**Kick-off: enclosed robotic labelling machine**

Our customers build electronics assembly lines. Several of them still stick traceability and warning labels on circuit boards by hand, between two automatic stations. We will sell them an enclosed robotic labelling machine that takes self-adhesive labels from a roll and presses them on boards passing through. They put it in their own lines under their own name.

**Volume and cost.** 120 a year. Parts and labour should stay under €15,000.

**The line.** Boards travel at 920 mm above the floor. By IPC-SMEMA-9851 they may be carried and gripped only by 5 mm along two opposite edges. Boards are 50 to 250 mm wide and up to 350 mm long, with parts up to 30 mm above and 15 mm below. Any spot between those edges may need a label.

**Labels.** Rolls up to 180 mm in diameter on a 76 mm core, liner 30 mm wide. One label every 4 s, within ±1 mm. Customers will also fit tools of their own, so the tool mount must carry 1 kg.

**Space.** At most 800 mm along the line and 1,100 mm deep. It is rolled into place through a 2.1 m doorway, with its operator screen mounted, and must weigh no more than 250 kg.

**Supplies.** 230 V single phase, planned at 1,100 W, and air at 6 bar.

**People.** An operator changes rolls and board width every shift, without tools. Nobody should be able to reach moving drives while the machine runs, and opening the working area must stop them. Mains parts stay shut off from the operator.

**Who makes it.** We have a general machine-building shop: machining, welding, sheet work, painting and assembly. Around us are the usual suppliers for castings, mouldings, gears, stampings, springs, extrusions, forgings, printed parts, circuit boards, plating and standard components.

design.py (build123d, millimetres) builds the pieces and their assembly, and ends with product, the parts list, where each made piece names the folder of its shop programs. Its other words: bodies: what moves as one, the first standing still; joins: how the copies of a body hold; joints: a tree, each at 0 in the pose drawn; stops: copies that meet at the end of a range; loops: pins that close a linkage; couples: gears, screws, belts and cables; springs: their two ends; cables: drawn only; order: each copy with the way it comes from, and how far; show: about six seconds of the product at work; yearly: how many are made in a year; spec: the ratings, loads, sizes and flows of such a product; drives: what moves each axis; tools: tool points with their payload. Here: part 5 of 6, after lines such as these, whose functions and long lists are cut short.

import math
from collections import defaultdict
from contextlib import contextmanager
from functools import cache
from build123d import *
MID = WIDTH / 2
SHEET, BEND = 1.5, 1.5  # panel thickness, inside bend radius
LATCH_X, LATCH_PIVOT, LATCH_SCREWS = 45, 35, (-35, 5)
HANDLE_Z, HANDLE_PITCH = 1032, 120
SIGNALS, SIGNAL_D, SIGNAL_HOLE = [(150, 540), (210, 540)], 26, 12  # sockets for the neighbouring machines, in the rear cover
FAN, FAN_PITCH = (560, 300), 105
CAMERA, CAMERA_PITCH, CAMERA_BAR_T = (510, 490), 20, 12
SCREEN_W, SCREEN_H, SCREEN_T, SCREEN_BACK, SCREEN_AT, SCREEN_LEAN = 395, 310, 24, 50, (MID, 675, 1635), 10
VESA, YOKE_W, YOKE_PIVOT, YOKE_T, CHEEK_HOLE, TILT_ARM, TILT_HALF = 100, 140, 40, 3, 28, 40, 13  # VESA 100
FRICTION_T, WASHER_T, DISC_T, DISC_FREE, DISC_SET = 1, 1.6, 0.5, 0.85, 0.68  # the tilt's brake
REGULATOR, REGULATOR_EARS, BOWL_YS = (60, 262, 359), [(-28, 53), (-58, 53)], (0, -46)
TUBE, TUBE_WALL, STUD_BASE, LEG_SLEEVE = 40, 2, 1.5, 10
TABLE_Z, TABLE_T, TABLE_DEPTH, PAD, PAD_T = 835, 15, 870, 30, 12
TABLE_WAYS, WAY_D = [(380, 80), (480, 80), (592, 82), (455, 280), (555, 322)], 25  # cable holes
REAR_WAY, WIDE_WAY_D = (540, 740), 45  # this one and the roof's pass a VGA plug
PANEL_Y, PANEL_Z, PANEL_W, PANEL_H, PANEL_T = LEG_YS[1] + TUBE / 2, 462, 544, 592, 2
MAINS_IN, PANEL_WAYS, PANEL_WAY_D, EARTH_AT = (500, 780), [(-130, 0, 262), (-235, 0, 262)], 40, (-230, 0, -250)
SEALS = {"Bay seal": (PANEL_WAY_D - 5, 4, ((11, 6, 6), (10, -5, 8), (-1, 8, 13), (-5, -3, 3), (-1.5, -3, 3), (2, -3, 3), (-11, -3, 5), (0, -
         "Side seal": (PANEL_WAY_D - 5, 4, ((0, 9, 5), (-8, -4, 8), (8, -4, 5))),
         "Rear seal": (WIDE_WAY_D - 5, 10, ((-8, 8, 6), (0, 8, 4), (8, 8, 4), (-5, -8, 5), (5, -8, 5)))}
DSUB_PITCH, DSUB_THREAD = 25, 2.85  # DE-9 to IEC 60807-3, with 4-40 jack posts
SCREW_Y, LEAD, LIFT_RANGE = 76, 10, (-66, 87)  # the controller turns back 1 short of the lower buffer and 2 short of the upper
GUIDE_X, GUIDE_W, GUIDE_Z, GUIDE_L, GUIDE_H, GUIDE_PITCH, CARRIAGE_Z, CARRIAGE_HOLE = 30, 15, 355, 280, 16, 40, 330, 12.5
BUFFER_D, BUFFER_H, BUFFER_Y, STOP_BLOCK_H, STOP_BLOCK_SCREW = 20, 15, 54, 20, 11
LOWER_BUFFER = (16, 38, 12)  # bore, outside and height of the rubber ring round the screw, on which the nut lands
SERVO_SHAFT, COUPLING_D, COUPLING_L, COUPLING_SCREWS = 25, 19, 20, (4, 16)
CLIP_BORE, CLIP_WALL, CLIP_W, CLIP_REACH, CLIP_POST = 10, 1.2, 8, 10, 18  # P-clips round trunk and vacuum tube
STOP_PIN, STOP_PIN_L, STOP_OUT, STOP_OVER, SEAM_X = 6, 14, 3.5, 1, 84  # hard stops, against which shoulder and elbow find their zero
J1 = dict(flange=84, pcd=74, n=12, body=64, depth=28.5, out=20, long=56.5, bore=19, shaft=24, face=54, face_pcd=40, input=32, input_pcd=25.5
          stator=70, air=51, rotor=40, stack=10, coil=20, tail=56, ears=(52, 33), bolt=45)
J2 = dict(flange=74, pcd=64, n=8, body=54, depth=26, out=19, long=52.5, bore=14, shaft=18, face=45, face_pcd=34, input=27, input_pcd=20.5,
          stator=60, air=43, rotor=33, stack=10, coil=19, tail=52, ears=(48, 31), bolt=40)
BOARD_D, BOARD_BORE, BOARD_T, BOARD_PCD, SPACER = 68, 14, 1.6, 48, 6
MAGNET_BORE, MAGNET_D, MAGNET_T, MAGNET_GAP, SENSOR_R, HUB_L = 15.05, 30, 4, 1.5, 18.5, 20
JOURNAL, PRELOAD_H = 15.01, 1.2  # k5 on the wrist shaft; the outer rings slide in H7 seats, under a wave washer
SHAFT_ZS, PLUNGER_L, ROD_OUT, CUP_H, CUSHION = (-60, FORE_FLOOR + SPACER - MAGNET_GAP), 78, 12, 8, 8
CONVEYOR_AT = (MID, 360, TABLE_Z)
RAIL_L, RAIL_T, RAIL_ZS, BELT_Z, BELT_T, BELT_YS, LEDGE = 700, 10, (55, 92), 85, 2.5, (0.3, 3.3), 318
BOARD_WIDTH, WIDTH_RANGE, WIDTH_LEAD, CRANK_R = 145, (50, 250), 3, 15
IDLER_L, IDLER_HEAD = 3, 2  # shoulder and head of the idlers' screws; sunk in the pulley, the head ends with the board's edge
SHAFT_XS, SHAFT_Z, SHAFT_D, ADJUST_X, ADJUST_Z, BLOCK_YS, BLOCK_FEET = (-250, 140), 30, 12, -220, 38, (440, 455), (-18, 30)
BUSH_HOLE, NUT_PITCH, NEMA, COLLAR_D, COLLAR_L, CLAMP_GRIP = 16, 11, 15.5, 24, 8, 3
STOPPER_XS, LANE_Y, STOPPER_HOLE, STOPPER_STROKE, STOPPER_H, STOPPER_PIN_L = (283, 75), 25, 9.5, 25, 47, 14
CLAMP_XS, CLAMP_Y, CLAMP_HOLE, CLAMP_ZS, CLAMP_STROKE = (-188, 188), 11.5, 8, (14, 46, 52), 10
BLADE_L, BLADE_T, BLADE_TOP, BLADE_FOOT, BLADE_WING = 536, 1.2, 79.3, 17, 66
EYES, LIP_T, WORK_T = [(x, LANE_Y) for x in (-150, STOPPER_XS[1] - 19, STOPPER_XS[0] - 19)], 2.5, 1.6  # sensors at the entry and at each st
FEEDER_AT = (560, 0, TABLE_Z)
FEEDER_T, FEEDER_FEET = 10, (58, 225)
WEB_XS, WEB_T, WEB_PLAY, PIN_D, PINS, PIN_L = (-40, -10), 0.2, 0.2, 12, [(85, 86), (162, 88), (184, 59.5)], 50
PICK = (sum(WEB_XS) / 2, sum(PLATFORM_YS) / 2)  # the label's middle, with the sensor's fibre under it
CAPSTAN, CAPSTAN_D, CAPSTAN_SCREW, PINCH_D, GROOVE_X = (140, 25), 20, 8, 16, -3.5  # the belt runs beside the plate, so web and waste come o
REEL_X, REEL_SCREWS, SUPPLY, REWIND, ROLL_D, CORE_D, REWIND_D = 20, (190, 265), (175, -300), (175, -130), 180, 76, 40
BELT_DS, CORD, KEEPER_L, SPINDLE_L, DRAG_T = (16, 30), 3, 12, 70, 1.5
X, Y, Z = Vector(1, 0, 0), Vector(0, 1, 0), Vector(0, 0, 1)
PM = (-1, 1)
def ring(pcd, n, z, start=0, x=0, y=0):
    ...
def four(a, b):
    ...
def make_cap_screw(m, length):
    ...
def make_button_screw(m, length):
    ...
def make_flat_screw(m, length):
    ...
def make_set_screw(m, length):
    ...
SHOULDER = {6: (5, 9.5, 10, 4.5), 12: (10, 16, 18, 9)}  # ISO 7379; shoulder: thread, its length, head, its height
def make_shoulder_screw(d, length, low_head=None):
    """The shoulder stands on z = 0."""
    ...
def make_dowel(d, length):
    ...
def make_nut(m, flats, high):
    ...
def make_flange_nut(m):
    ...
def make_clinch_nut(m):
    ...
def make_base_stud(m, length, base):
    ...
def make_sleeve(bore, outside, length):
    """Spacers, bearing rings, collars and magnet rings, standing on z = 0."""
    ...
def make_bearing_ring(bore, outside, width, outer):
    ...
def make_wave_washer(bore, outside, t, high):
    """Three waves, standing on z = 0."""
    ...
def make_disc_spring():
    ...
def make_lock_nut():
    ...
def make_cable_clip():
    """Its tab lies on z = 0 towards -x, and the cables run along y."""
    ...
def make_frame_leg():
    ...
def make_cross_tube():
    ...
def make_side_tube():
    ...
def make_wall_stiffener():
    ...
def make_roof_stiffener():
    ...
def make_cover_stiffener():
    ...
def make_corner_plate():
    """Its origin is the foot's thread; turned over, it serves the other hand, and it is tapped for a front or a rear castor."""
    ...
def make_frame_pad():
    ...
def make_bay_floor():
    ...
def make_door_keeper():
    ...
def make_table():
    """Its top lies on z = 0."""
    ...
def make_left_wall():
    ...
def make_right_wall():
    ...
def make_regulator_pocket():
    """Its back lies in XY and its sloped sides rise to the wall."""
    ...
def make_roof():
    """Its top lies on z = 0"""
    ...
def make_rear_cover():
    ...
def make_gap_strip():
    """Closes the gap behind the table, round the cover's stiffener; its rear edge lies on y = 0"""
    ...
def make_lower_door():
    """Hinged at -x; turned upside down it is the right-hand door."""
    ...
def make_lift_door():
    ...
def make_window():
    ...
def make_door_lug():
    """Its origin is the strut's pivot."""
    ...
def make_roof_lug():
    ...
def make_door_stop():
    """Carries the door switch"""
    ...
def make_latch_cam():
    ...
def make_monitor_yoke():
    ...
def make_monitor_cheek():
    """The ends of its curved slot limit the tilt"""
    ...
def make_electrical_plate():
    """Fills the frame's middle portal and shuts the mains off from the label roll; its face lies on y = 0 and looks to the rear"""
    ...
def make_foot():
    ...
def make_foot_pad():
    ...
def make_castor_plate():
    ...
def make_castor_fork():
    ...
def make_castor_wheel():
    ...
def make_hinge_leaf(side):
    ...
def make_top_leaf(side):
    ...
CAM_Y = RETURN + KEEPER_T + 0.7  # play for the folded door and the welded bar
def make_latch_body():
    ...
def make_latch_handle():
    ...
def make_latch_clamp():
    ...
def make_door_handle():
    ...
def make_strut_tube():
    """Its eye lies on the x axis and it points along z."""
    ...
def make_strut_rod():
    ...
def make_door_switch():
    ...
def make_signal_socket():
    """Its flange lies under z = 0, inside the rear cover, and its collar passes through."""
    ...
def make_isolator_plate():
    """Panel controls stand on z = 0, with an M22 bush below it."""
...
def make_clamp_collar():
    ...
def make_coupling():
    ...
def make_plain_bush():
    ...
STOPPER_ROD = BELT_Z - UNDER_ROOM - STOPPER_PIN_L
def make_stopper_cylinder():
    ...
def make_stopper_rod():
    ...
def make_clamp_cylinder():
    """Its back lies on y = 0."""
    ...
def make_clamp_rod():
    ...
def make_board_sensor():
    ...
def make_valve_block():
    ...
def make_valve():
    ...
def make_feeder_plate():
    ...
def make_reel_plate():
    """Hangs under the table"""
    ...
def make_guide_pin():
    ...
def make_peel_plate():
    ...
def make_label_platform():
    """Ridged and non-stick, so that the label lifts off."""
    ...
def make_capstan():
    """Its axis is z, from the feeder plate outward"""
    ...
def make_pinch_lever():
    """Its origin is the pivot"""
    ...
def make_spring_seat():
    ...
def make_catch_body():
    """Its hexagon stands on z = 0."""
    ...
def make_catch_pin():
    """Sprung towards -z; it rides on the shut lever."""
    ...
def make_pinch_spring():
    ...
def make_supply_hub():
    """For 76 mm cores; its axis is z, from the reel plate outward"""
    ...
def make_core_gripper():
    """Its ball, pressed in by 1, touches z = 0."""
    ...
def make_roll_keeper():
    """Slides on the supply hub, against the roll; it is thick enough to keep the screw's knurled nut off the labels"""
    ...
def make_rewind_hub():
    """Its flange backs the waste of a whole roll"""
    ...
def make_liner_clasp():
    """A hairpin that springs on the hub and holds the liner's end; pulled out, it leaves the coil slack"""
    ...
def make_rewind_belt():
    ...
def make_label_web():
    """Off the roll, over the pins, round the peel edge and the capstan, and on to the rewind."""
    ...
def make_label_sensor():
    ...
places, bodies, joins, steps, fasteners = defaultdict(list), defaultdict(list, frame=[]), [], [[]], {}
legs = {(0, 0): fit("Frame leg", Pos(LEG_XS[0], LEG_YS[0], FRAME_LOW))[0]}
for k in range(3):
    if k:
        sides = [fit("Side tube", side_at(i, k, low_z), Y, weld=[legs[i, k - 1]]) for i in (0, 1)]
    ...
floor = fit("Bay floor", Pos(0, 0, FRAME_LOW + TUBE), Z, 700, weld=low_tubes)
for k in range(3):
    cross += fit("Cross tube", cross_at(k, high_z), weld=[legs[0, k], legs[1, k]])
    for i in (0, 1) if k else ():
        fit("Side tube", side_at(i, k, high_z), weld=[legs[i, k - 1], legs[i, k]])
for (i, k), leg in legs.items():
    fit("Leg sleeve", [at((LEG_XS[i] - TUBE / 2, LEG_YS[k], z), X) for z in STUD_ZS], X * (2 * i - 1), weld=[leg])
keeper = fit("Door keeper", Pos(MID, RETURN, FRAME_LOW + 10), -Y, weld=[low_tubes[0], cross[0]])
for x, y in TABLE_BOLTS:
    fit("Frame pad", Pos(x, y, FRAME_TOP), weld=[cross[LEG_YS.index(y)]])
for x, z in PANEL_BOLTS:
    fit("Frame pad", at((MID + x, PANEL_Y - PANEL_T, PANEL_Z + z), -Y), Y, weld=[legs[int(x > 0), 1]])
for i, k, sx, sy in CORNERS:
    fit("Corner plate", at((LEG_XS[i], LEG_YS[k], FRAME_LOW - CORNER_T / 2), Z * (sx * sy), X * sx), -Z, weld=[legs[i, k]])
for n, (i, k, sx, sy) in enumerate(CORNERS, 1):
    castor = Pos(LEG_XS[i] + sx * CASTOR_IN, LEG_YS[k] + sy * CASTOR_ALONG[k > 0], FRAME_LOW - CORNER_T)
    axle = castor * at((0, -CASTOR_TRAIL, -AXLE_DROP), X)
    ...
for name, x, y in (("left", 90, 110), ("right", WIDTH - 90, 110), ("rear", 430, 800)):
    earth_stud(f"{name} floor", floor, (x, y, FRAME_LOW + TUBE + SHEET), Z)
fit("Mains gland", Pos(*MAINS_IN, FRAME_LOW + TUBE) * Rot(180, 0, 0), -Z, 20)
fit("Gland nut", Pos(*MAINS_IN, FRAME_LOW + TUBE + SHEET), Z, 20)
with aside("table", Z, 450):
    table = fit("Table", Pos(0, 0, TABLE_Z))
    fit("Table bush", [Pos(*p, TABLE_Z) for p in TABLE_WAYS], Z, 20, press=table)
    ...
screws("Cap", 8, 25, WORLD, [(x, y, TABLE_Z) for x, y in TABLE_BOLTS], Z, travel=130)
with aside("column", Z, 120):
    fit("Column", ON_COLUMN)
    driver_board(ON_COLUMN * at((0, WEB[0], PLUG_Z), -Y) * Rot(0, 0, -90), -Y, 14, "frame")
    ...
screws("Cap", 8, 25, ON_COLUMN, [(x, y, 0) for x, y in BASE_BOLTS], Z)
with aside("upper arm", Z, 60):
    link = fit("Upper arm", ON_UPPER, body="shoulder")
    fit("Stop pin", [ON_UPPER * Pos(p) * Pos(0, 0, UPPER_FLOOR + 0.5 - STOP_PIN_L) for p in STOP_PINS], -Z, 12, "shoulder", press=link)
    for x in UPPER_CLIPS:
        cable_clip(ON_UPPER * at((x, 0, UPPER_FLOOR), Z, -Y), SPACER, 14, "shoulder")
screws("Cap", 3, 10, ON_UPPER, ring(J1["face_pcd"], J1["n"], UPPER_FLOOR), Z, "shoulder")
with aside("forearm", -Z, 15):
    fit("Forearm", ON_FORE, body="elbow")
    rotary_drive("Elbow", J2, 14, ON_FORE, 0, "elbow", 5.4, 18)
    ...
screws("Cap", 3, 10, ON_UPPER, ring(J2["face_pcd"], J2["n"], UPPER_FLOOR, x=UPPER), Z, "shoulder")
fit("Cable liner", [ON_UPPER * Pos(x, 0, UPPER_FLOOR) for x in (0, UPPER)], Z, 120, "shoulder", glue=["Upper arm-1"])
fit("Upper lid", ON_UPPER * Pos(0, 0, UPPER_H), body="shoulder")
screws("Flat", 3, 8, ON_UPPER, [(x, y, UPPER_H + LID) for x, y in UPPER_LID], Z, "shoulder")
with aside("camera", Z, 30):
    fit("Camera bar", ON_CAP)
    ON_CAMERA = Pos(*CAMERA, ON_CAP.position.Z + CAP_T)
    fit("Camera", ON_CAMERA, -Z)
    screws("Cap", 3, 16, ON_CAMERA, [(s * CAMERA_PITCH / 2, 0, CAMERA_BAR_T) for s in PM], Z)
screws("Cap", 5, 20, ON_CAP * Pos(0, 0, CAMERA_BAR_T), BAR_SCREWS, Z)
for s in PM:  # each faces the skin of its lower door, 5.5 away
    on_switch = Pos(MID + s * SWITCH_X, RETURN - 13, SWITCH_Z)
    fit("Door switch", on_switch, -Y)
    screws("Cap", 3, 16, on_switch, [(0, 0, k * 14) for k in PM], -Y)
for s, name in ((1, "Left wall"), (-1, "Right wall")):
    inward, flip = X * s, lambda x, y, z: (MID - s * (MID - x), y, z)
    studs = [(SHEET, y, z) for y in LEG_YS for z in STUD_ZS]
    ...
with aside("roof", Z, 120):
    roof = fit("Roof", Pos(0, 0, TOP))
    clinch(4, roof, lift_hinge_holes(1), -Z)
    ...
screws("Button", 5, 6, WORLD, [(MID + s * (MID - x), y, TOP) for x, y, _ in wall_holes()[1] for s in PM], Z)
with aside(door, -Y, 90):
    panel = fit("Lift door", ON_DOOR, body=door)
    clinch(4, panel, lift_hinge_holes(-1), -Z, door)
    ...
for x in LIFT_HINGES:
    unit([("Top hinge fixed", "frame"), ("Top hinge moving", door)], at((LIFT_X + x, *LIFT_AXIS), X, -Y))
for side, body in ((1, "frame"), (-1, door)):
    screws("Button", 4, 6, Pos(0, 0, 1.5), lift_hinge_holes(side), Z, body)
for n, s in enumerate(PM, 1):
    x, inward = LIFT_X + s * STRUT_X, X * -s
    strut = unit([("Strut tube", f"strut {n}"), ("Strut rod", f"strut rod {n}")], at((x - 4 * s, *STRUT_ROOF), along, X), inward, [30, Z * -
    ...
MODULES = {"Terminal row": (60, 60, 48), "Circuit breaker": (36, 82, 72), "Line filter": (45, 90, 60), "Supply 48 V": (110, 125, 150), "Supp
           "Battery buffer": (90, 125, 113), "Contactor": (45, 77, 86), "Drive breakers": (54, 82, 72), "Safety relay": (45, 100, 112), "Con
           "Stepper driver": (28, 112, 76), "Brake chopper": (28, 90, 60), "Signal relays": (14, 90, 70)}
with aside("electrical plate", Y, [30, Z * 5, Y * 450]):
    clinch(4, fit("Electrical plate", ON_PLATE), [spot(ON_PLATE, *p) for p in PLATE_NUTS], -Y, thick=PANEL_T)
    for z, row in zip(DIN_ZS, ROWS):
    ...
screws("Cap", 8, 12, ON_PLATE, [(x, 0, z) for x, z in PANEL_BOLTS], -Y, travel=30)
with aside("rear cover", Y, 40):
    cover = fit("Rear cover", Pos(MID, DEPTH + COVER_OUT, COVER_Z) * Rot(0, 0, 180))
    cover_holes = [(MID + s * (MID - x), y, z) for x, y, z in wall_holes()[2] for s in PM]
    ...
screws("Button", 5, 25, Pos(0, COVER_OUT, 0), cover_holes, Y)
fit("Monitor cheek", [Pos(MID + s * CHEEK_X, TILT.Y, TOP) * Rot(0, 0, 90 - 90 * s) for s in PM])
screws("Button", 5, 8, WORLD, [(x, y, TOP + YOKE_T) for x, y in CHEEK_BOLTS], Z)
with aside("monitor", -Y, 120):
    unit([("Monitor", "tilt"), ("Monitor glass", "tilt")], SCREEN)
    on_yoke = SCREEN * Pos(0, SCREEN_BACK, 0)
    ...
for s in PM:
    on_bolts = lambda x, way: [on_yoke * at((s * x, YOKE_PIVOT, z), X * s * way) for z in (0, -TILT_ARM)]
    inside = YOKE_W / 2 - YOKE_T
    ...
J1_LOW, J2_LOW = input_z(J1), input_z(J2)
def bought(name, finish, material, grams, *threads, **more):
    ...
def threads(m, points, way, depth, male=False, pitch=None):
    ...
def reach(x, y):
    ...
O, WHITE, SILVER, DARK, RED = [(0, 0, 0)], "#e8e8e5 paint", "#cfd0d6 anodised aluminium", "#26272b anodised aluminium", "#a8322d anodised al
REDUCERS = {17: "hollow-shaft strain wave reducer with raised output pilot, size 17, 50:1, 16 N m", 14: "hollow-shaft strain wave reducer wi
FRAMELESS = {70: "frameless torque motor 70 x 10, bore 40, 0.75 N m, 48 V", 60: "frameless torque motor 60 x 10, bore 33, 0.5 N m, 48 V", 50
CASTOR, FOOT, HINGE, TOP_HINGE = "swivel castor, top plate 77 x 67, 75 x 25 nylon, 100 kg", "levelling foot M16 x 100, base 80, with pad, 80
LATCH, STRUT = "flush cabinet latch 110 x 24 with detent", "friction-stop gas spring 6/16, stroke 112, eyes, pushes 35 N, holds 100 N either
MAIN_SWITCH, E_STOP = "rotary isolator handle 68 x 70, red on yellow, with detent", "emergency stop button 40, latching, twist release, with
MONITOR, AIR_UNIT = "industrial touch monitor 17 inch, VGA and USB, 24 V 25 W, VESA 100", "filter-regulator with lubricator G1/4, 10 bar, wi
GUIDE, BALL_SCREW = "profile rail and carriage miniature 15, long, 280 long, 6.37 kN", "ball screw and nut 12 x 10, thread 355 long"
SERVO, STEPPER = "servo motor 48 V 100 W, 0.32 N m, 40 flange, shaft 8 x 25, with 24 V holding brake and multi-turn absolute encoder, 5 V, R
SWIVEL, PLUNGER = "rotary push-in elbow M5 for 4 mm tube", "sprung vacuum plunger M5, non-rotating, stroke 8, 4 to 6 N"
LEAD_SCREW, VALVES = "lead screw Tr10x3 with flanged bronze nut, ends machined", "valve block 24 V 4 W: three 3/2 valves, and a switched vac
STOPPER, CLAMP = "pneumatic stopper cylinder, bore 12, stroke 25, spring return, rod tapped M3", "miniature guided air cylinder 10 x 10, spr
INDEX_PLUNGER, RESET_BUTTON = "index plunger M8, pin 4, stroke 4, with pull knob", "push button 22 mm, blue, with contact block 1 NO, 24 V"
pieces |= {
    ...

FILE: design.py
    "Stepper": bought(STEPPER, "black paint", "steel", 300, threads(3, [(x, y, 0) for x, y in four(NEMA, NEMA)], -Z, 4.5)),
    "Stepper shaft": bought(STEPPER, "bright steel", "steel", 80),
    "Shoulder screw 6x3": bought("low-head shoulder screw 6 x 3, M5, 12.9", "black steel", "steel", 3, threads(5, O, -Z, SHOULDER[6][1], True)),
    "Shoulder screw 6x8": bought("shoulder screw 6 x 8, M5, 12.9", "black steel", "steel", 5, threads(5, O, -Z, SHOULDER[6][1], True)),
    "Shoulder screw 6x35": bought("shoulder screw 6 x 35, M5, 12.9", "black steel", "steel", 11, threads(5, O, -Z, SHOULDER[6][1], True)),
    "Shoulder screw 12x70": bought("shoulder screw 12 x 70, M10, 12.9", "black steel", "steel", 88, threads(10, O, -Z, SHOULDER[12][1], True)),
    "Drag washer": bought("wave spring washer 12.2 x 17.5 x 0.3, 3 high, 15 N at 1.5", "stainless steel", "stainless spring steel", 0.4, flexible=True),
    "Core gripper": bought("press-in spring ball plunger 8 x 13, stroke 1.5, 15 to 25 N", "stainless steel", "stainless steel", 4),
    "Keeper nut": bought("knurled nut M4, 10 x 10", "aluminium", "aluminium", 1.8, threads(4, O, Z, 10)),
    "Web collar": bought("clamping shaft collar 12 x 24 x 8", "aluminium", "aluminium", 8, threads(3, [((SHAFT_D + COLLAR_D) / 4, -0.5, COLLAR_L / 2)], -Y, 7)),
    "Catch body": bought(INDEX_PLUNGER, "zinc steel", "steel", 6, threads(8, O, -Z, FEEDER_T - 0.5, True)),
    "Catch pin": bought(INDEX_PLUNGER, "black plastic", "steel and PA6", 6),
    "Fibre head": bought("reflective fibre-optic head M3 x 18", "nickel", "brass", 1, threads(3, O, Z, 18, True)),
    "Fibre nut": {"bought": "ISO4032 M3"},
    "Pinch roller": bought("rubber-covered pinch roller 16 x 35, bushed bore 6", "black rubber", "rubber", 10),
    "Label sensor": bought("fibre-optic label sensor 24 V", "#8d9094 plastic", "PC", 35),
    "Label roll": bought("roll of labels 30 wide on a 76 core", "white paper", "paper", 550, prop=True),
    "Label web": bought("label liner 30 wide", "white paper", "paper", 4, prop=True, flexible=True),
    "Rewind belt": bought("round drive belt 3 mm, endless, 370 long", "#3f9f62 plastic", "rubber", 3, flexible=True),
    "Conveyor belt": bought("elastic antistatic edge belt 3 x 2.5, endless, 1400 long", "#5fae78 plastic", "rubber", 13, flexible=True),
    "Stopper cylinder": bought(STOPPER, "aluminium", "aluminium", 55),
    "Stopper rod": bought(STOPPER, "bright steel", "steel", 13, threads(3, [(0, 0, STOPPER_ROD)], -Z, 7)),
    "Clamp cylinder": bought(CLAMP, "aluminium", "aluminium", 36),
    "Clamp rod": bought(CLAMP, "bright steel", "steel", 22, threads(3, [(s * CLAMP_HOLE, CLAMP_Y, CLAMP_ZS[2]) for s in PM], -Z, 5.4)),
    "Board sensor": bought("photoelectric board sensor 24 V", "black plastic", "PBT", 12),
    "Valve block": bought(VALVES, "#55575c paint", "aluminium", 210),
    "Valve": bought(VALVES, "#dcdcd6 plastic", "PBT", 25),
    "Plain bush": bought("flanged composite bush 8 x 10 x 10", "bronze", "bronze", 3),
    "Ball bush": bought("linear ball bush 12 x 21 x 30, oval flange", "bright steel", "steel", 62),
    "Width nut": bought(LEAD_SCREW, "brass", "bronze", 20, threads(10, [(0, 0, 5)], -Z, 20, pitch=WIDTH_LEAD)),
    "Width screw": bought(LEAD_SCREW, "bright steel", "steel", 240, threads(10, [(0, 0, 1)], Z, BLOCK_YS[0] - 3, True, WIDTH_LEAD)),
    "Guide shaft": bought("hardened and ground shaft 12 h6 x 465", "chrome", "steel", 410),
    "Stop collar": bought("clamping shaft collar 12 x 24 x 8", "black steel", "steel", 22, threads(3, [((SHAFT_D + COLLAR_D) / 4, -0.5, COLLAR_L / 2)], -Y, 7)),
    "Board spacer": bought("spacer sleeve 3.2 x 5 x 6", "aluminium", "aluminium", 0.2),
    "Clip post": bought("spacer sleeve 3.2 x 6 x 18", "aluminium", "aluminium", 1),
    "Cable clip": bought("cable clamp, P-clip 10, rubber-lined, M3", "black plastic", "PA6", 1),
    "Lift buffer": bought("rubber buffer 20 x 15, stud M6 x 15", "black rubber", "rubber NR", 14, threads(6, [(0, 0, BUFFER_H)], Z, 15, True)),
    "Lower buffer": bought("rubber buffer ring 16 x 38 x 12, NBR 70 Shore A", "black rubber", "rubber NBR", 14),
    "D-sub socket": bought("D-sub 9 panel socket, 4-40 inserts", "nickel", "steel", 7, threads(DSUB_THREAD, [(0, 0, s * DSUB_PITCH / 2) for s in PM], Y, 4, pitch=0.635)),
    "Jack post": bought("D-sub jack post 4-40", "nickel", "brass", 0.8, threads(DSUB_THREAD, O, -Z, 6.3, True, 0.635)),
    "Network socket": bought("RJ45 panel socket M16 with plug, for the CAN bus and the boards' 24 V", "black plastic", "PA6", 12, threads(16, O, -Z, 13, True, 1)),
    "Power button": bought("lit push button 16 mm, green, 24 V", "#1f8a55 plastic", "PC", 10, threads(16, O, -Z, 13, True, 1)),
    "Power socket": bought("power connector M12 L-coded, 4 poles, 63 V 16 A, M16 panel bush, with plug", "nickel", "zinc", 35, threads(16, O, -Z, 13, True, 1)),
    "Panel nut": bought("panel nut M16x1", "nickel", "brass", 3, threads(16, O, Z, 3, pitch=1)),
    "Guide rail": bought(GUIDE, "ground steel", "bearing steel", 296),
    "Guide carriage": bought(GUIDE, "ground steel", "bearing steel", 92, threads(3, [(x, GUIDE_H, z) for x, z in four(CARRIAGE_HOLE, CARRIAGE_HOLE)], -Y, 4)),
    "Ball screw": bought(BALL_SCREW, "bright steel", "bearing steel", 320, threads(12, O, Z, SCREW_L, True, LEAD), threads(10, [(0, 0, -25)], Z, 10, True, 1)),
    "Ball nut": bought(BALL_SCREW, "grey steel", "bearing steel", 137, threads(12, [(0, 0, -10)], Z, 40, pitch=LEAD)),
    "Screw lock nut": bought("ball screw lock nut M10x1", "black steel", "steel", 3, threads(10, O, Z, 6, pitch=1)),
    "Coupling": bought("clamping disc coupling 8 to 8, 19 x 20, 1.5 N m", "aluminium", "aluminium", 11, threads(2.5, [((8 + COUPLING_D) / 4, -0.5, z) for z in COUPLING_SCREWS], -Y, 5)),
    "Lift servo": bought(SERVO, "black paint", "steel", 560),
    "Lift rotor": bought(SERVO, "bright steel", "steel", 130),
    "Bearing 6000 outer": {"bought": "BEARING 6000"},
    "Bearing 6000 inner": {"bought": "BEARING 6000"},
    "Bearing 608 outer": {"bought": "BEARING 608"},
    "Bearing 608 inner": {"bought": "BEARING 608"},
    "Bearing 6802 outer": {"bought": "BEARING 6802"},
    "Bearing 6802 inner": {"bought": "BEARING 6802"},
    "Reducer 17 housing": bought(REDUCERS[17], "grey steel", "alloy steel", 680),
    "Reducer 17 output": bought(REDUCERS[17], "bright steel", "bearing steel", 200, threads(3, ring(J1["face_pcd"], J1["n"], J1["out"]), -Z, 4.5)),
    "Reducer 17 input": bought(REDUCERS[17], "bright steel", "alloy steel", 120, threads(3, ring(J1["input_pcd"], 6, J1_LOW - seat_z(J1)), Z, 4.5)),
    "Reducer 14 housing": bought(REDUCERS[14], "grey steel", "alloy steel", 483),
    "Reducer 14 output": bought(REDUCERS[14], "bright steel", "bearing steel", 142, threads(3, ring(J2["face_pcd"], J2["n"], J2["out"]), -Z, 4.5)),
    "Reducer 14 input": bought(REDUCERS[14], "bright steel", "alloy steel", 74, threads(3, ring(J2["input_pcd"], 6, J2_LOW - seat_z(J2)), Z, 4.5)),
    "Stator 70": bought(FRAMELESS[70], "steel", "laminated silicon steel", 89),
    "Winding 70": bought(FRAMELESS[70], "copper", "copper, potted", 105),
    "Rotor 70": bought(FRAMELESS[70], "nickel", "steel ring with neodymium magnets", 72),
    "Stator 60": bought(FRAMELESS[60], "steel", "laminated silicon steel", 68),
    "Winding 60": bought(FRAMELESS[60], "copper", "copper, potted", 72),
    "Rotor 60": bought(FRAMELESS[60], "nickel", "steel ring with neodymium magnets", 54),
    "Stator 50": bought(FRAMELESS[50], "steel", "laminated silicon steel", 69),
    "Winding 50": bought(FRAMELESS[50], "copper", "copper, potted", 45),
    "Rotor 50": bought(FRAMELESS[50], "nickel", "steel ring with neodymium magnets", 49),
    "Encoder ring": bought("diametral magnet ring 15 x 30 x 4, N35SH", "nickel", "sintered neodymium", 16),
    "Preload washer": bought("wave spring washer 20.4 x 23.6 x 0.25, 2 high, 25 N at 1.2", "stainless steel", "stainless spring steel", 0.2, flexible=True),
    "Stop pin": bought("hardened dowel pin ISO 8734 6 m6 x 14", "bright steel", "bearing steel", 3),
    "Swivel stem": bought(SWIVEL, "nickel", "brass", 5, threads(5, O, -Z, 5, True)),
    "Swivel elbow": bought(SWIVEL, "black plastic", "PBT", 3),
    "Plunger body": bought(PLUNGER, "#4a4f40 paint", "brass", 45, threads(5, O, Z, 5, True)),
    "Plunger rod": bought(PLUNGER, "black steel", "stainless steel", 10, threads(5, [(0, 0, -PLUNGER_L - ROD_OUT)], Z, 4.5)),
    "Suction cup": bought("vacuum suction cup 7 mm, flat, nitrile, M5 male", "black rubber", "brass and nitrile", 1.5, threads(5, O, Z, 4, True)),
    "Clinch nut M4": {"bought": "CLINCH M4"},
    "Clinch nut M5": {"bought": "CLINCH M5"},
    "Friction washer": bought("friction washer 6.4 x 24 x 1", "#5a4632 plastic", "phenolic laminate", 0.6),
    "Washer M6": {"bought": "ISO7089 M6"},
    "Disc spring": bought("disc spring DIN 2093 B 12.5 x 6.2 x 0.5", "black steel", "spring steel", 0.36, flexible=True),
    "Lock nut M6": {"bought": "ISO7040 M6"},
    "Wall stud": bought("stud M6 x 50 on a square base 32, for spot welding", "steel", "mild steel S235", 23, threads(6, [(0, 0, STUD_BASE)], Z, 50 - STUD_BASE, True)),
    "Pane stud": bought("stud M4 x 12 on a square base 18, for spot welding", WHITE, "mild steel S235", 5, threads(4, [(0, 0, STUD_BASE)], Z, 12 - STUD_BASE, True)),
    "Flange nut M6": bought("serrated flange nut M6", "zinc steel", "steel", 3.5, threads(6, O, Z, 6)),
    "Flange nut M4": bought("flange nut M4", "zinc steel", "steel", 1.2, threads(4, O, Z, 4)),
    "Cover spacer": bought("self-clinching spacer with knurled shank, unthreaded, 5.2 x 12 x 16.5", "zinc steel", "steel", 12),
    "Regulator": bought(AIR_UNIT, "#1d1e21 paint", "aluminium", 420, threads(30, [(0, y, -20) for y in BOWL_YS], Z, 8, pitch=1.5), threads(30, [(0, 0, 20)], Z, 20, True, 1.5)),
    "Regulator dial": bought(AIR_UNIT, "white plastic", "aluminium", 4),
    "Regulator ring": bought(AIR_UNIT, "#c0281e plastic", "POM", 5, threads(30, O, Z, 9, pitch=1.5)),
    "Regulator bowl": bought(AIR_UNIT, "clear", "PC", 25, threads(30, O, Z, 8, True, 1.5)),
    "Door switch": bought("inductive safety door switch 24 V, two channels, senses steel within 8 mm", "#c0281e plastic", "PBT", 25),
    "Signal socket": bought("14-pole circular signal socket for IPC-SMEMA-9851, flange tapped M3", "black plastic", "PA6", 20, threads(3, [(x, y, 0) for x, y in four(SIGNAL_HOLE, SIGNAL_HOLE)], -Z, 4)),
    "Isolator plate": bought(MAIN_SWITCH, "#f2d82c plastic", "PC V0", 45, threads(22, O, -Z, 12, True, 1.5)),
    "Isolator knob": bought(MAIN_SWITCH, "#c0201e plastic", "PA6", 30),
    "Isolator block": bought("isolator switch block 2-pole 230 V 20 A, shrouded", "#55595e plastic", "PA6 V0", 110, threads(22, O, -Z, 12, pitch=1.5)),
    "Stop button collar": bought(E_STOP, "#f2d82c plastic", "PA6", 10, threads(22, O, -Z, 12, True, 1.5)),
    "Stop button": bought(E_STOP, "#c0201e plastic", "PA6", 18),
    "Stop contacts": bought(E_STOP, "#55595e plastic", "PA6 V0", 30, threads(22, O, -Z, 12, pitch=1.5)),
    "Reset button": bought(RESET_BUTTON, "#2458b3 plastic", "PA6", 14, threads(22, O, -Z, 12, True, 1.5)),
    "Reset contacts": bought(RESET_BUTTON, "#55595e plastic", "PA6 V0", 20, threads(22, O, -Z, 12, pitch=1.5)),
    "Fan": bought("fan 120 x 25, 24 V 4 W", "black plastic", "PBT", 160, threads(4, [(x, y, 0) for x, y in four(FAN_PITCH / 2, FAN_PITCH / 2)], Z, 25)),
    "Fan filter": bought("fan guard with filter mat 120", "black plastic", "ABS", 45),
    "Camera": bought("vision camera 24 V 6 W with C-mount lens and ring light", "black paint", "aluminium", 240, threads(3, [(s * CAMERA_PITCH / 2, 0, 0) for s in PM], -Z, 6)),
    "Door handle": bought("bow handle 120, M6", "#2b2c30 plastic", "PA6-GF30", 55, threads(6, [(s * HANDLE_PITCH / 2, 0, 0) for s in PM], -Y, 11)),
    "Top hinge fixed": bought(TOP_HINGE, "stainless steel", "stainless steel", 17),
    "Top hinge moving": bought(TOP_HINGE, "stainless steel", "stainless steel", 14),
    "Strut tube": bought(STRUT, "black paint", "steel", 110),
    "Strut rod": bought(STRUT, "black steel", "steel", 55),
    "Latch body": bought(LATCH, "#7d7462 nickel", "zinc", 110, threads(4, [(0, 14, z) for z in LATCH_SCREWS], -Y, 9)),
    "Latch handle": bought(LATCH, "#7d7462 nickel", "zinc", 40, threads(4, [(0, CAM_Y + 2.8, LATCH_PIVOT)], -Y, 9.8)),
    "Latch clamp": bought("rear clamp for flush cabinet latch", "zinc steel", "steel", 35),
    "Hinge fixed": bought(HINGE, "#1d1e21 paint", "zinc", 55),
    "Hinge moving": bought(HINGE, "#1d1e21 paint", "zinc", 48),
    "Monitor": bought(MONITOR, "#25262a paint", "steel", 3300, threads(4, [(x, SCREEN_BACK, z) for x, z in four(VESA / 2, VESA / 2)], -Y, 9)),
    "Monitor glass": bought(MONITOR, "#34353a plastic", "glass", 900),
    "Monitor plug": bought("VGA plug", "#2f5fae plastic", "PVC", 20),
    "Supply plug": bought("DC plug 5.5, 24 V", "black plastic", "PVC", 6),
    **fasteners,
}
FEED_TURN = -150  # one label of 26 pitch
tip_z = ON_CUP.position.Z - CUP_H
lip_z = RAIL_ZS[1] - LIP_T  # the clamp lifts the board against the rails' lips
clamped = lip_z - WORK_T - BLADE_TOP
over_label, over_board = reach(FEEDER_AT[0] + PICK[0], PICK[1]), reach(MID + STOPPER_XS[0] - 155, CONVEYOR_AT[1] + BOARD_WIDTH - 25)

if __name__ == "__main__":
    assembly = Compound(children=[
        *[place * make_frame_leg() for place in places["Frame leg"]],  # Frame leg
        *[place * make_cross_tube() for place in places["Cross tube"]],  # Cross tube
        *[place * make_side_tube() for place in places["Side tube"]],  # Side tube
        *[place * make_corner_plate() for place in places["Corner plate"]],  # Corner plate
        *[place * make_frame_pad() for place in places["Frame pad"]],  # Frame pad
        *[place * make_bay_floor() for place in places["Bay floor"]],  # Bay floor
        *[place * make_door_keeper() for place in places["Door keeper"]],  # Door keeper
        *[place * make_table() for place in places["Table"]],  # Table
        *[place * make_left_wall() for place in places["Left wall"]],  # Left wall
        *[place * make_right_wall() for place in places["Right wall"]],  # Right wall
        *[place * make_wall_stiffener() for place in places["Wall stiffener"]],  # Wall stiffener
        *[place * make_regulator_pocket() for place in places["Regulator pocket"]],  # Regulator pocket
        *[place * make_roof() for place in places["Roof"]],  # Roof
        *[place * make_roof_stiffener() for place in places["Roof stiffener"]],  # Roof stiffener
        *[place * make_roof_lug() for place in places["Roof lug"]],  # Roof lug
        *[place * make_rear_cover() for place in places["Rear cover"]],  # Rear cover
        *[place * make_cover_stiffener() for place in places["Cover stiffener"]],  # Cover stiffener
        *[place * make_gap_strip() for place in places["Gap strip"]],  # Gap strip
        *[place * make_lower_door() for place in places["Lower door"]],  # Lower door
        *[place * make_lift_door() for place in places["Lift door"]],  # Lift door
        *[place * make_door_lug() for place in places["Door lug"]],  # Door lug
        *[place * make_door_stop() for place in places["Door stop"]],  # Door stop
        *[place * make_window() for place in places["Window"]],  # Window
        *[place * make_latch_cam() for place in places["Latch cam"]],  # Latch cam
        *[place * make_monitor_yoke() for place in places["Monitor yoke"]],  # Monitor yoke
        *[place * make_monitor_cheek() for place in places["Monitor cheek"]],  # Monitor cheek
        *[place * make_electrical_plate() for place in places["Electrical plate"]],  # Electrical plate
        *[place * make_column() for place in places["Column"]],  # Column
        *[place * make_base_plate() for place in places["Base plate"]],  # Base plate
        *[place * make_column_cap() for place in places["Column cap"]],  # Column cap
        *[place * make_column_strip() for place in places["Column strip"]],  # Column strip
        *[place * make_connector_panel() for place in places["Connector panel"]],  # Connector panel
        *[place * make_drive_bracket() for place in places["Drive bracket"]],  # Drive bracket
        *[place * make_bearing_retainer() for place in places["Bearing retainer"]],  # Bearing retainer
        *[place * make_slide_plate() for place in places["Slide plate"]],  # Slide plate
        *[place * make_stop_block() for place in places["Stop block"]],  # Stop block
        *[place * make_camera_bar() for place in places["Camera bar"]],  # Camera bar
        *[place * make_shoulder() for place in places["Shoulder"]],  # Shoulder
        *[place * make_upper_arm() for place in places["Upper arm"]],  # Upper arm
        *[place * make_forearm() for place in places["Forearm"]],  # Forearm
        *[place * make_shoulder_lid() for place in places["Shoulder lid"]],  # Shoulder lid
        *[place * make_upper_lid() for place in places["Upper lid"]],  # Upper lid
        *[place * make_elbow_lid() for place in places["Elbow lid"]],  # Elbow lid
        *[place * make_forearm_lid() for place in places["Forearm lid"]],  # Forearm lid
        *[place * make_shoulder_hub() for place in places["Shoulder hub"]],  # Shoulder hub
        *[place * make_elbow_hub() for place in places["Elbow hub"]],  # Elbow hub
        *[place * make_shoulder_carrier() for place in places["Shoulder carrier"]],  # Shoulder carrier
        *[place * make_elbow_carrier() for place in places["Elbow carrier"]],  # Elbow carrier
        *[place * make_shoulder_cup() for place in places["Shoulder cup"]],  # Shoulder cup
        *[place * make_elbow_cup() for place in places["Elbow cup"]],  # Elbow cup
        *[place * make_shoulder_cover() for place in places["Shoulder cover"]],  # Shoulder cover
        *[place * make_elbow_cover() for place in places["Elbow cover"]],  # Elbow cover
        *[place * make_cable_liner() for place in places["Cable liner"]],  # Cable liner
        *[place * make_driver_board() for place in places["Driver board"]],  # Driver board
        *[place * make_wrist_can() for place in places["Wrist can"]],  # Wrist can
        *[place * make_wrist_shaft() for place in places["Wrist shaft"]],  # Wrist shaft
        *[place * make_conveyor_rail() for place in places["Conveyor rail"]],  # Conveyor rail
        *[place * make_front_left_leg() for place in places["Front left leg"]],  # Front left leg
        *[place * make_front_right_leg() for place in places["Front right leg"]],  # Front right leg
        *[place * make_rear_left_leg() for place in places["Rear left leg"]],  # Rear left leg
        *[place * make_rear_right_leg() for place in places["Rear right leg"]],  # Rear right leg
        *[place * make_shaft_block() for place in places["Shaft block"]],  # Shaft block
        *[place * make_idler_pulley() for place in places["Idler pulley"]],  # Idler pulley
        *[place * make_drive_pulley() for place in places["Drive pulley"]],  # Drive pulley
        *[place * make_handwheel() for place in places["Handwheel"]],  # Handwheel
        *[place * make_crank_grip() for place in places["Crank grip"]],  # Crank grip
        *[place * make_stopper_pin() for place in places["Stopper pin"]],  # Stopper pin
        *[place * make_clamp_plate() for place in places["Clamp plate"]],  # Clamp plate
        *[place * make_feeder_plate() for place in places["Feeder plate"]],  # Feeder plate
        *[place * make_reel_plate() for place in places["Reel plate"]],  # Reel plate
        *[place * make_guide_pin() for place in places["Guide pin"]],  # Guide pin
        *[place * make_peel_plate() for place in places["Peel plate"]],  # Peel plate
        *[place * make_label_platform() for place in places["Label platform"]],  # Label platform
        *[place * make_capstan() for place in places["Capstan"]],  # Capstan
        *[place * make_pinch_lever() for place in places["Pinch lever"]],  # Pinch lever
        *[place * make_spring_seat() for place in places["Spring seat"]],  # Spring seat
        *[place * make_pinch_spring() for place in places["Pinch spring"]],  # Pinch spring
        *[place * make_supply_hub() for place in places["Supply hub"]],  # Supply hub
        *[place * make_roll_keeper() for place in places["Roll keeper"]],  # Roll keeper
        *[place * make_rewind_hub() for place in places["Rewind hub"]],  # Rewind hub
        *[place * make_liner_clasp() for place in places["Liner clasp"]],  # Liner clasp
        *[place * make_foot() for place in places["Foot"]],  # Foot
        *[place * make_foot_pad() for place in places["Foot pad"]],  # Foot pad
        *[place * make_nut(16, 24, 8) for place in places["Foot nut"]],  # Foot nut
        *[place * make_castor_plate() for place in places["Castor plate"]],  # Castor plate
        *[place * make_castor_fork() for place in places["Castor fork"]],  # Castor fork
        *[place * make_castor_wheel() for place in places["Castor wheel"]],  # Castor wheel
        *[place * make_sleeve(7.5, LEG_SLEEVE, TUBE) for place in places["Leg sleeve"]],  # Leg sleeve
        *[place * make_grommet(WAY_D, TABLE_T, False) for place in places["Table bush"]],  # Table bush
        *[place * make_grommet(WIDE_WAY_D, TABLE_T, False) for place in places["Wide table bush"]],  # Wide table bush
        *[place * make_grommet(WIDE_WAY_D, SHEET) for place in places["Roof grommet"]],  # Roof grommet
        *[place * make_grommet(PANEL_WAY_D, PANEL_T) for place in places["Plate grommet"]],  # Plate grommet
        *[place * make_cable_seal(*SEALS["Bay seal"]) for place in places["Bay seal"]],  # Bay seal
        *[place * make_cable_seal(*SEALS["Side seal"]) for place in places["Side seal"]],  # Side seal
        *[place * make_cable_seal(*SEALS["Rear seal"]) for place in places["Rear seal"]],  # Rear seal
        *[place * make_gland() for place in places["Mains gland"]],  # Mains gland
        *[place * make_nut(20, 26, 6) for place in places["Gland nut"]],  # Gland nut
        *[place * make_din_rail() for place in places["Top-hat rail"]],  # Top-hat rail
        *[place * make_cable_duct() for place in places["Cable duct"]],  # Cable duct
        *[place * make_module(*MODULES["Terminal row"]) for place in places["Terminal row"]],  # Terminal row
        *[place * make_module(*MODULES["Circuit breaker"]) for place in places["Circuit breaker"]],  # Circuit breaker
        *[place * make_module(*MODULES["Line filter"]) for place in places["Line filter"]],  # Line filter
        *[place * make_module(*MODULES["Supply 48 V"]) for place in places["Supply 48 V"]],  # Supply 48 V
        *[place * make_module(*MODULES["Supply 24 V"]) for place in places["Supply 24 V"]],  # Supply 24 V
        *[place * make_module(*MODULES["Battery buffer"]) for place in places["Battery buffer"]],  # Battery buffer
        *[place * make_module(*MODULES["Contactor"]) for place in places["Contactor"]],  # Contactor
        *[place * make_module(*MODULES["Drive breakers"]) for place in places["Drive breakers"]],  # Drive breakers
        *[place * make_module(*MODULES["Safety relay"]) for place in places["Safety relay"]],  # Safety relay
        *[place * make_module(*MODULES["Control unit"]) for place in places["Control unit"]],  # Control unit
        *[place * make_module(*MODULES["Stepper driver"]) for place in places["Stepper driver"]],  # Stepper driver
        *[place * make_module(*MODULES["Brake chopper"]) for place in places["Brake chopper"]],  # Brake chopper
        *[place * make_module(*MODULES["Signal relays"]) for place in places["Signal relays"]],  # Signal relays
        *[place * make_base_stud(4, 12, 18) for place in places["Earth stud"]],  # Earth stud
        *[place * make_computer() for place in places["Computer"]],  # Computer
        *[place * make_sleeve(4.3, 12, 1) for place in places["Earth terminal"]],  # Earth terminal
        *[place * make_stepper() for place in places["Stepper"]],  # Stepper
        *[place * make_stepper_shaft() for place in places["Stepper shaft"]],  # Stepper shaft
        *[place * make_shoulder_screw(6, IDLER_L, IDLER_HEAD) for place in places["Shoulder screw 6x3"]],  # Shoulder screw 6x3
        *[place * make_shoulder_screw(6, 8) for place in places["Shoulder screw 6x8"]],  # Shoulder screw 6x8
        *[place * make_shoulder_screw(6, 35) for place in places["Shoulder screw 6x35"]],  # Shoulder screw 6x35
        *[place * make_shoulder_screw(12, SPINDLE_L) for place in places["Shoulder screw 12x70"]],  # Shoulder screw 12x70
        *[place * make_wave_washer(12.2, 17.5, 0.3, DRAG_T + 0.2) for place in places["Drag washer"]],  # Drag washer
        *[place * make_core_gripper() for place in places["Core gripper"]],  # Core gripper
        *[place * make_sleeve(4, 10, 10) for place in places["Keeper nut"]],  # Keeper nut
        *[place * make_clamp_collar() for place in places["Web collar"]],  # Web collar
        *[place * make_catch_body() for place in places["Catch body"]],  # Catch body
        *[place * make_catch_pin() for place in places["Catch pin"]],  # Catch pin
        *[place * make_dowel(3, 18) for place in places["Fibre head"]],  # Fibre head
        *[place * make_nut(3, 5.5, 2.4) for place in places["Fibre nut"]],  # Fibre nut
        *[place * make_sleeve(6.05, PINCH_D, 34.6) for place in places["Pinch roller"]],  # Pinch roller
        *[place * make_label_sensor() for place in places["Label sensor"]],  # Label sensor
        *[place * make_sleeve(CORE_D, ROLL_D, WEB_XS[1] - WEB_XS[0]) for place in places["Label roll"]],  # Label roll
        *[place * make_label_web() for place in places["Label web"]],  # Label web
        *[place * make_rewind_belt() for place in places["Rewind belt"]],  # Rewind belt
        *[place * make_conveyor_belt() for place in places["Conveyor belt"]],  # Conveyor belt
        *[place * make_stopper_cylinder() for place in places["Stopper cylinder"]],  # Stopper cylinder
        *[place * make_stopper_rod() for place in places["Stopper rod"]],  # Stopper rod
        *[place * make_clamp_cylinder() for place in places["Clamp cylinder"]],  # Clamp cylinder
        *[place * make_clamp_rod() for place in places["Clamp rod"]],  # Clamp rod
        *[place * make_board_sensor() for place in places["Board sensor"]],  # Board sensor
        *[place * make_valve_block() for place in places["Valve block"]],  # Valve block
        *[place * make_valve() for place in places["Valve"]],  # Valve
        *[place * make_plain_bush() for place in places["Plain bush"]],  # Plain bush
        *[place * make_ball_bush() for place in places["Ball bush"]],  # Ball bush
        *[place * make_width_nut() for place in places["Width nut"]],  # Width nut
        *[place * make_width_screw() for place in places["Width screw"]],  # Width screw
        *[place * make_guide_shaft() for place in places["Guide shaft"]],  # Guide shaft
        *[place * make_clamp_collar() for place in places["Stop collar"]],  # Stop collar
        *[place * make_sleeve(3.2, 5, SPACER) for place in places["Board spacer"]],  # Board spacer

        *[place * make_sleeve(3.2, 6, CLIP_POST) for place in places["Clip post"]],  # Clip post
        *[place * make_cable_clip() for place in places["Cable clip"]],  # Cable clip
        *[place * make_buffer() for place in places["Lift buffer"]],  # Lift buffer
        *[place * make_sleeve(*LOWER_BUFFER) for place in places["Lower buffer"]],  # Lower buffer
        *[place * make_dsub() for place in places["D-sub socket"]],  # D-sub socket
        *[place * make_jack_post() for place in places["Jack post"]],  # Jack post
        *[place * make_panel_socket(20, 12, 8) for place in places["Network socket"]],  # Network socket
        *[place * make_panel_socket(22, 8, 16) for place in places["Power button"]],  # Power button
        *[place * make_panel_socket(18, 30, 9) for place in places["Power socket"]],  # Power socket
        *[place * make_nut(16, 19, 3) for place in places["Panel nut"]],  # Panel nut
        *[place * make_guide_rail() for place in places["Guide rail"]],  # Guide rail
        *[place * make_guide_carriage() for place in places["Guide carriage"]],  # Guide carriage
        *[place * make_ball_screw() for place in places["Ball screw"]],  # Ball screw
        *[place * make_ball_nut() for place in places["Ball nut"]],  # Ball nut
        *[place * make_nut(10, 13, 6) for place in places["Screw lock nut"]],  # Screw lock nut
        *[place * make_coupling() for place in places["Coupling"]],  # Coupling
        *[place * make_lift_servo() for place in places["Lift servo"]],  # Lift servo
        *[place * make_lift_rotor() for place in places["Lift rotor"]],  # Lift rotor
        *[place * make_bearing_ring(10, 26, 8, True) for place in places["Bearing 6000 outer"]],  # Bearing 6000 outer
        *[place * make_bearing_ring(10, 26, 8, False) for place in places["Bearing 6000 inner"]],  # Bearing 6000 inner
        *[place * make_bearing_ring(8, 22, 7, True) for place in places["Bearing 608 outer"]],  # Bearing 608 outer
        *[place * make_bearing_ring(8, 22, 7, False) for place in places["Bearing 608 inner"]],  # Bearing 608 inner
        *[place * make_bearing_ring(15, 24, 5, True) for place in places["Bearing 6802 outer"]],  # Bearing 6802 outer
        *[place * make_bearing_ring(15, 24, 5, False) for place in places["Bearing 6802 inner"]],  # Bearing 6802 inner
        *[place * make_reducer_housing(17) for place in places["Reducer 17 housing"]],  # Reducer 17 housing
        *[place * make_reducer_output(17) for place in places["Reducer 17 output"]],  # Reducer 17 output
        *[place * make_reducer_input(17) for place in places["Reducer 17 input"]],  # Reducer 17 input
        *[place * make_reducer_housing(14) for place in places["Reducer 14 housing"]],  # Reducer 14 housing
        *[place * make_reducer_output(14) for place in places["Reducer 14 output"]],  # Reducer 14 output
        *[place * make_reducer_input(14) for place in places["Reducer 14 input"]],  # Reducer 14 input
        *[place * make_stator(70) for place in places["Stator 70"]],  # Stator 70
        *[place * make_winding(70) for place in places["Winding 70"]],  # Winding 70
        *[place * make_rotor(70) for place in places["Rotor 70"]],  # Rotor 70
        *[place * make_stator(60) for place in places["Stator 60"]],  # Stator 60
        *[place * make_winding(60) for place in places["Winding 60"]],  # Winding 60
        *[place * make_rotor(60) for place in places["Rotor 60"]],  # Rotor 60
        *[place * make_stator(50) for place in places["Stator 50"]],  # Stator 50
        *[place * make_winding(50) for place in places["Winding 50"]],  # Winding 50
        *[place * make_rotor(50) for place in places["Rotor 50"]],  # Rotor 50
        *[place * make_sleeve(MAGNET_BORE, MAGNET_D, MAGNET_T) for place in places["Encoder ring"]],  # Encoder ring
        *[place * make_wave_washer(20.4, 23.6, 0.25, PRELOAD_H + 0.2) for place in places["Preload washer"]],  # Preload washer
        *[place * make_dowel(STOP_PIN, STOP_PIN_L) for place in places["Stop pin"]],  # Stop pin
        *[place * make_swivel_stem() for place in places["Swivel stem"]],  # Swivel stem
        *[place * make_swivel_elbow() for place in places["Swivel elbow"]],  # Swivel elbow
        *[place * make_plunger_body() for place in places["Plunger body"]],  # Plunger body
        *[place * make_plunger_rod() for place in places["Plunger rod"]],  # Plunger rod
        *[place * make_suction_cup() for place in places["Suction cup"]],  # Suction cup
        *[place * make_clinch_nut(4) for place in places["Clinch nut M4"]],  # Clinch nut M4
        *[place * make_clinch_nut(5) for place in places["Clinch nut M5"]],  # Clinch nut M5
        *[place * make_sleeve(6.4, 24, FRICTION_T) for place in places["Friction washer"]],  # Friction washer
        *[place * make_sleeve(6.4, 12, WASHER_T) for place in places["Washer M6"]],  # Washer M6
        *[place * make_disc_spring() for place in places["Disc spring"]],  # Disc spring
        *[place * make_lock_nut() for place in places["Lock nut M6"]],  # Lock nut M6
        *[place * make_base_stud(6, 50, 32) for place in places["Wall stud"]],  # Wall stud
        *[place * make_base_stud(4, 12, 18) for place in places["Pane stud"]],  # Pane stud
        *[place * make_flange_nut(6) for place in places["Flange nut M6"]],  # Flange nut M6
        *[place * make_flange_nut(4) for place in places["Flange nut M4"]],  # Flange nut M4
        *[place * make_cover_spacer() for place in places["Cover spacer"]],  # Cover spacer
        *[place * make_regulator() for place in places["Regulator"]],  # Regulator
        *[place * make_regulator_dial() for place in places["Regulator dial"]],  # Regulator dial
        *[place * make_sleeve(30, 39, 9) for place in places["Regulator ring"]],  # Regulator ring
        *[place * make_regulator_bowl() for place in places["Regulator bowl"]],  # Regulator bowl
        *[place * make_door_switch() for place in places["Door switch"]],  # Door switch
        *[place * make_signal_socket() for place in places["Signal socket"]],  # Signal socket
        *[place * make_isolator_plate() for place in places["Isolator plate"]],  # Isolator plate
        *[place * make_isolator_knob() for place in places["Isolator knob"]],  # Isolator knob
        *[place * make_contact_block(46, 46, 55) for place in places["Isolator block"]],  # Isolator block
        *[place * make_stop_collar() for place in places["Stop button collar"]],  # Stop button collar
        *[place * make_stop_mushroom() for place in places["Stop button"]],  # Stop button
        *[place * make_contact_block(40, 32, 40) for place in places["Stop contacts"]],  # Stop contacts
        *[place * make_reset_button() for place in places["Reset button"]],  # Reset button
        *[place * make_contact_block(30, 32, 30) for place in places["Reset contacts"]],  # Reset contacts
        *[place * make_fan() for place in places["Fan"]],  # Fan
        *[place * make_fan_filter() for place in places["Fan filter"]],  # Fan filter
        *[place * make_camera() for place in places["Camera"]],  # Camera
        *[place * make_door_handle() for place in places["Door handle"]],  # Door handle
        *[place * make_top_leaf(-1) for place in places["Top hinge fixed"]],  # Top hinge fixed
        *[place * make_top_leaf(1) for place in places["Top hinge moving"]],  # Top hinge moving
        *[place * make_strut_tube() for place in places["Strut tube"]],  # Strut tube
        *[place * make_strut_rod() for place in places["Strut rod"]],  # Strut rod
        *[place * make_latch_body() for place in places["Latch body"]],  # Latch body
        *[place * make_latch_handle() for place in places["Latch handle"]],  # Latch handle
        *[place * make_latch_clamp() for place in places["Latch clamp"]],  # Latch clamp
        *[place * make_hinge_leaf(-1) for place in places["Hinge fixed"]],  # Hinge fixed
        *[place * make_hinge_leaf(1) for place in places["Hinge moving"]],  # Hinge moving
        *[place * make_monitor() for place in places["Monitor"]],  # Monitor
        *[place * make_monitor_glass() for place in places["Monitor glass"]],  # Monitor glass
        *[place * make_monitor_plug() for place in places["Monitor plug"]],  # Monitor plug
        *[place * make_supply_plug() for place in places["Supply plug"]],  # Supply plug
        *[place * make_cap_screw(6, 16) for place in places["Cap screw M6x16"]],  # Cap screw M6x16
        *[place * make_cap_screw(5, 25) for place in places["Cap screw M5x25"]],  # Cap screw M5x25
        *[place * make_cap_screw(3, 10) for place in places["Cap screw M3x10"]],  # Cap screw M3x10
        *[place * make_set_screw(3, 8) for place in places["Set screw M3x8"]],  # Set screw M3x8
        *[place * make_cap_screw(5, 20) for place in places["Cap screw M5x20"]],  # Cap screw M5x20
        *[place * make_cap_screw(3, 16) for place in places["Cap screw M3x16"]],  # Cap screw M3x16
        *[place * make_cap_screw(4, 16) for place in places["Cap screw M4x16"]],  # Cap screw M4x16
        *[place * make_cap_screw(3, 35) for place in places["Cap screw M3x35"]],  # Cap screw M3x35
        *[place * make_set_screw(4, 10) for place in places["Set screw M4x10"]],  # Set screw M4x10
        *[place * make_set_screw(4, 20) for place in places["Set screw M4x20"]],  # Set screw M4x20
        *[place * make_cap_screw(3, 50) for place in places["Cap screw M3x50"]],  # Cap screw M3x50
        *[place * make_cap_screw(3, 12) for place in places["Cap screw M3x12"]],  # Cap screw M3x12
        *[place * make_cap_screw(4, 12) for place in places["Cap screw M4x12"]],  # Cap screw M4x12
        *[place * make_cap_screw(3, 40) for place in places["Cap screw M3x40"]],  # Cap screw M3x40
        *[place * make_set_screw(3, 5) for place in places["Set screw M3x5"]],  # Set screw M3x5
        *[place * make_cap_screw(3, 25) for place in places["Cap screw M3x25"]],  # Cap screw M3x25
        *[place * make_button_screw(3, 6) for place in places["Button screw M3x6"]],  # Button screw M3x6
        *[place * make_set_screw(4, 6) for place in places["Set screw M4x6"]],  # Set screw M4x6
        *[place * make_cap_screw(8, 25) for place in places["Cap screw M8x25"]],  # Cap screw M8x25
        *[place * make_cap_screw(3, 14) for place in places["Cap screw M3x14"]],  # Cap screw M3x14
        *[place * make_cap_screw(3, 8) for place in places["Cap screw M3x8"]],  # Cap screw M3x8
        *[place * make_cap_screw(3, 45) for place in places["Cap screw M3x45"]],  # Cap screw M3x45
        *[place * make_flat_screw(3, 8) for place in places["Flat screw M3x8"]],  # Flat screw M3x8
        *[place * make_cap_screw(2.5, 8) for place in places["Cap screw M2.5x8"]],  # Cap screw M2.5x8
        *[place * make_cap_screw(5, 60) for place in places["Cap screw M5x60"]],  # Cap screw M5x60
        *[place * make_button_screw(3, 8) for place in places["Button screw M3x8"]],  # Button screw M3x8
        *[place * make_flat_screw(6, 25) for place in places["Flat screw M6x25"]],  # Flat screw M6x25
        *[place * make_button_screw(5, 8) for place in places["Button screw M5x8"]],  # Button screw M5x8
        *[place * make_button_screw(4, 8) for place in places["Button screw M4x8"]],  # Button screw M4x8
        *[place * make_flat_screw(4, 10) for place in places["Flat screw M4x10"]],  # Flat screw M4x10
        *[place * make_button_screw(4, 16) for place in places["Button screw M4x16"]],  # Button screw M4x16
        *[place * make_button_screw(5, 6) for place in places["Button screw M5x6"]],  # Button screw M5x6
        *[place * make_button_screw(6, 10) for place in places["Button screw M6x10"]],  # Button screw M6x10
        *[place * make_button_screw(4, 6) for place in places["Button screw M4x6"]],  # Button screw M4x6
        *[place * make_cap_screw(8, 12) for place in places["Cap screw M8x12"]],  # Cap screw M8x12
        *[place * make_button_screw(5, 25) for place in places["Button screw M5x25"]],  # Button screw M5x25
        *[place * make_button_screw(4, 10) for place in places["Button screw M4x10"]],  # Button screw M4x10
        *[place * make_cap_screw(6, 20) for place in places["Cap screw M6x20"]],  # Cap screw M6x20
    ])
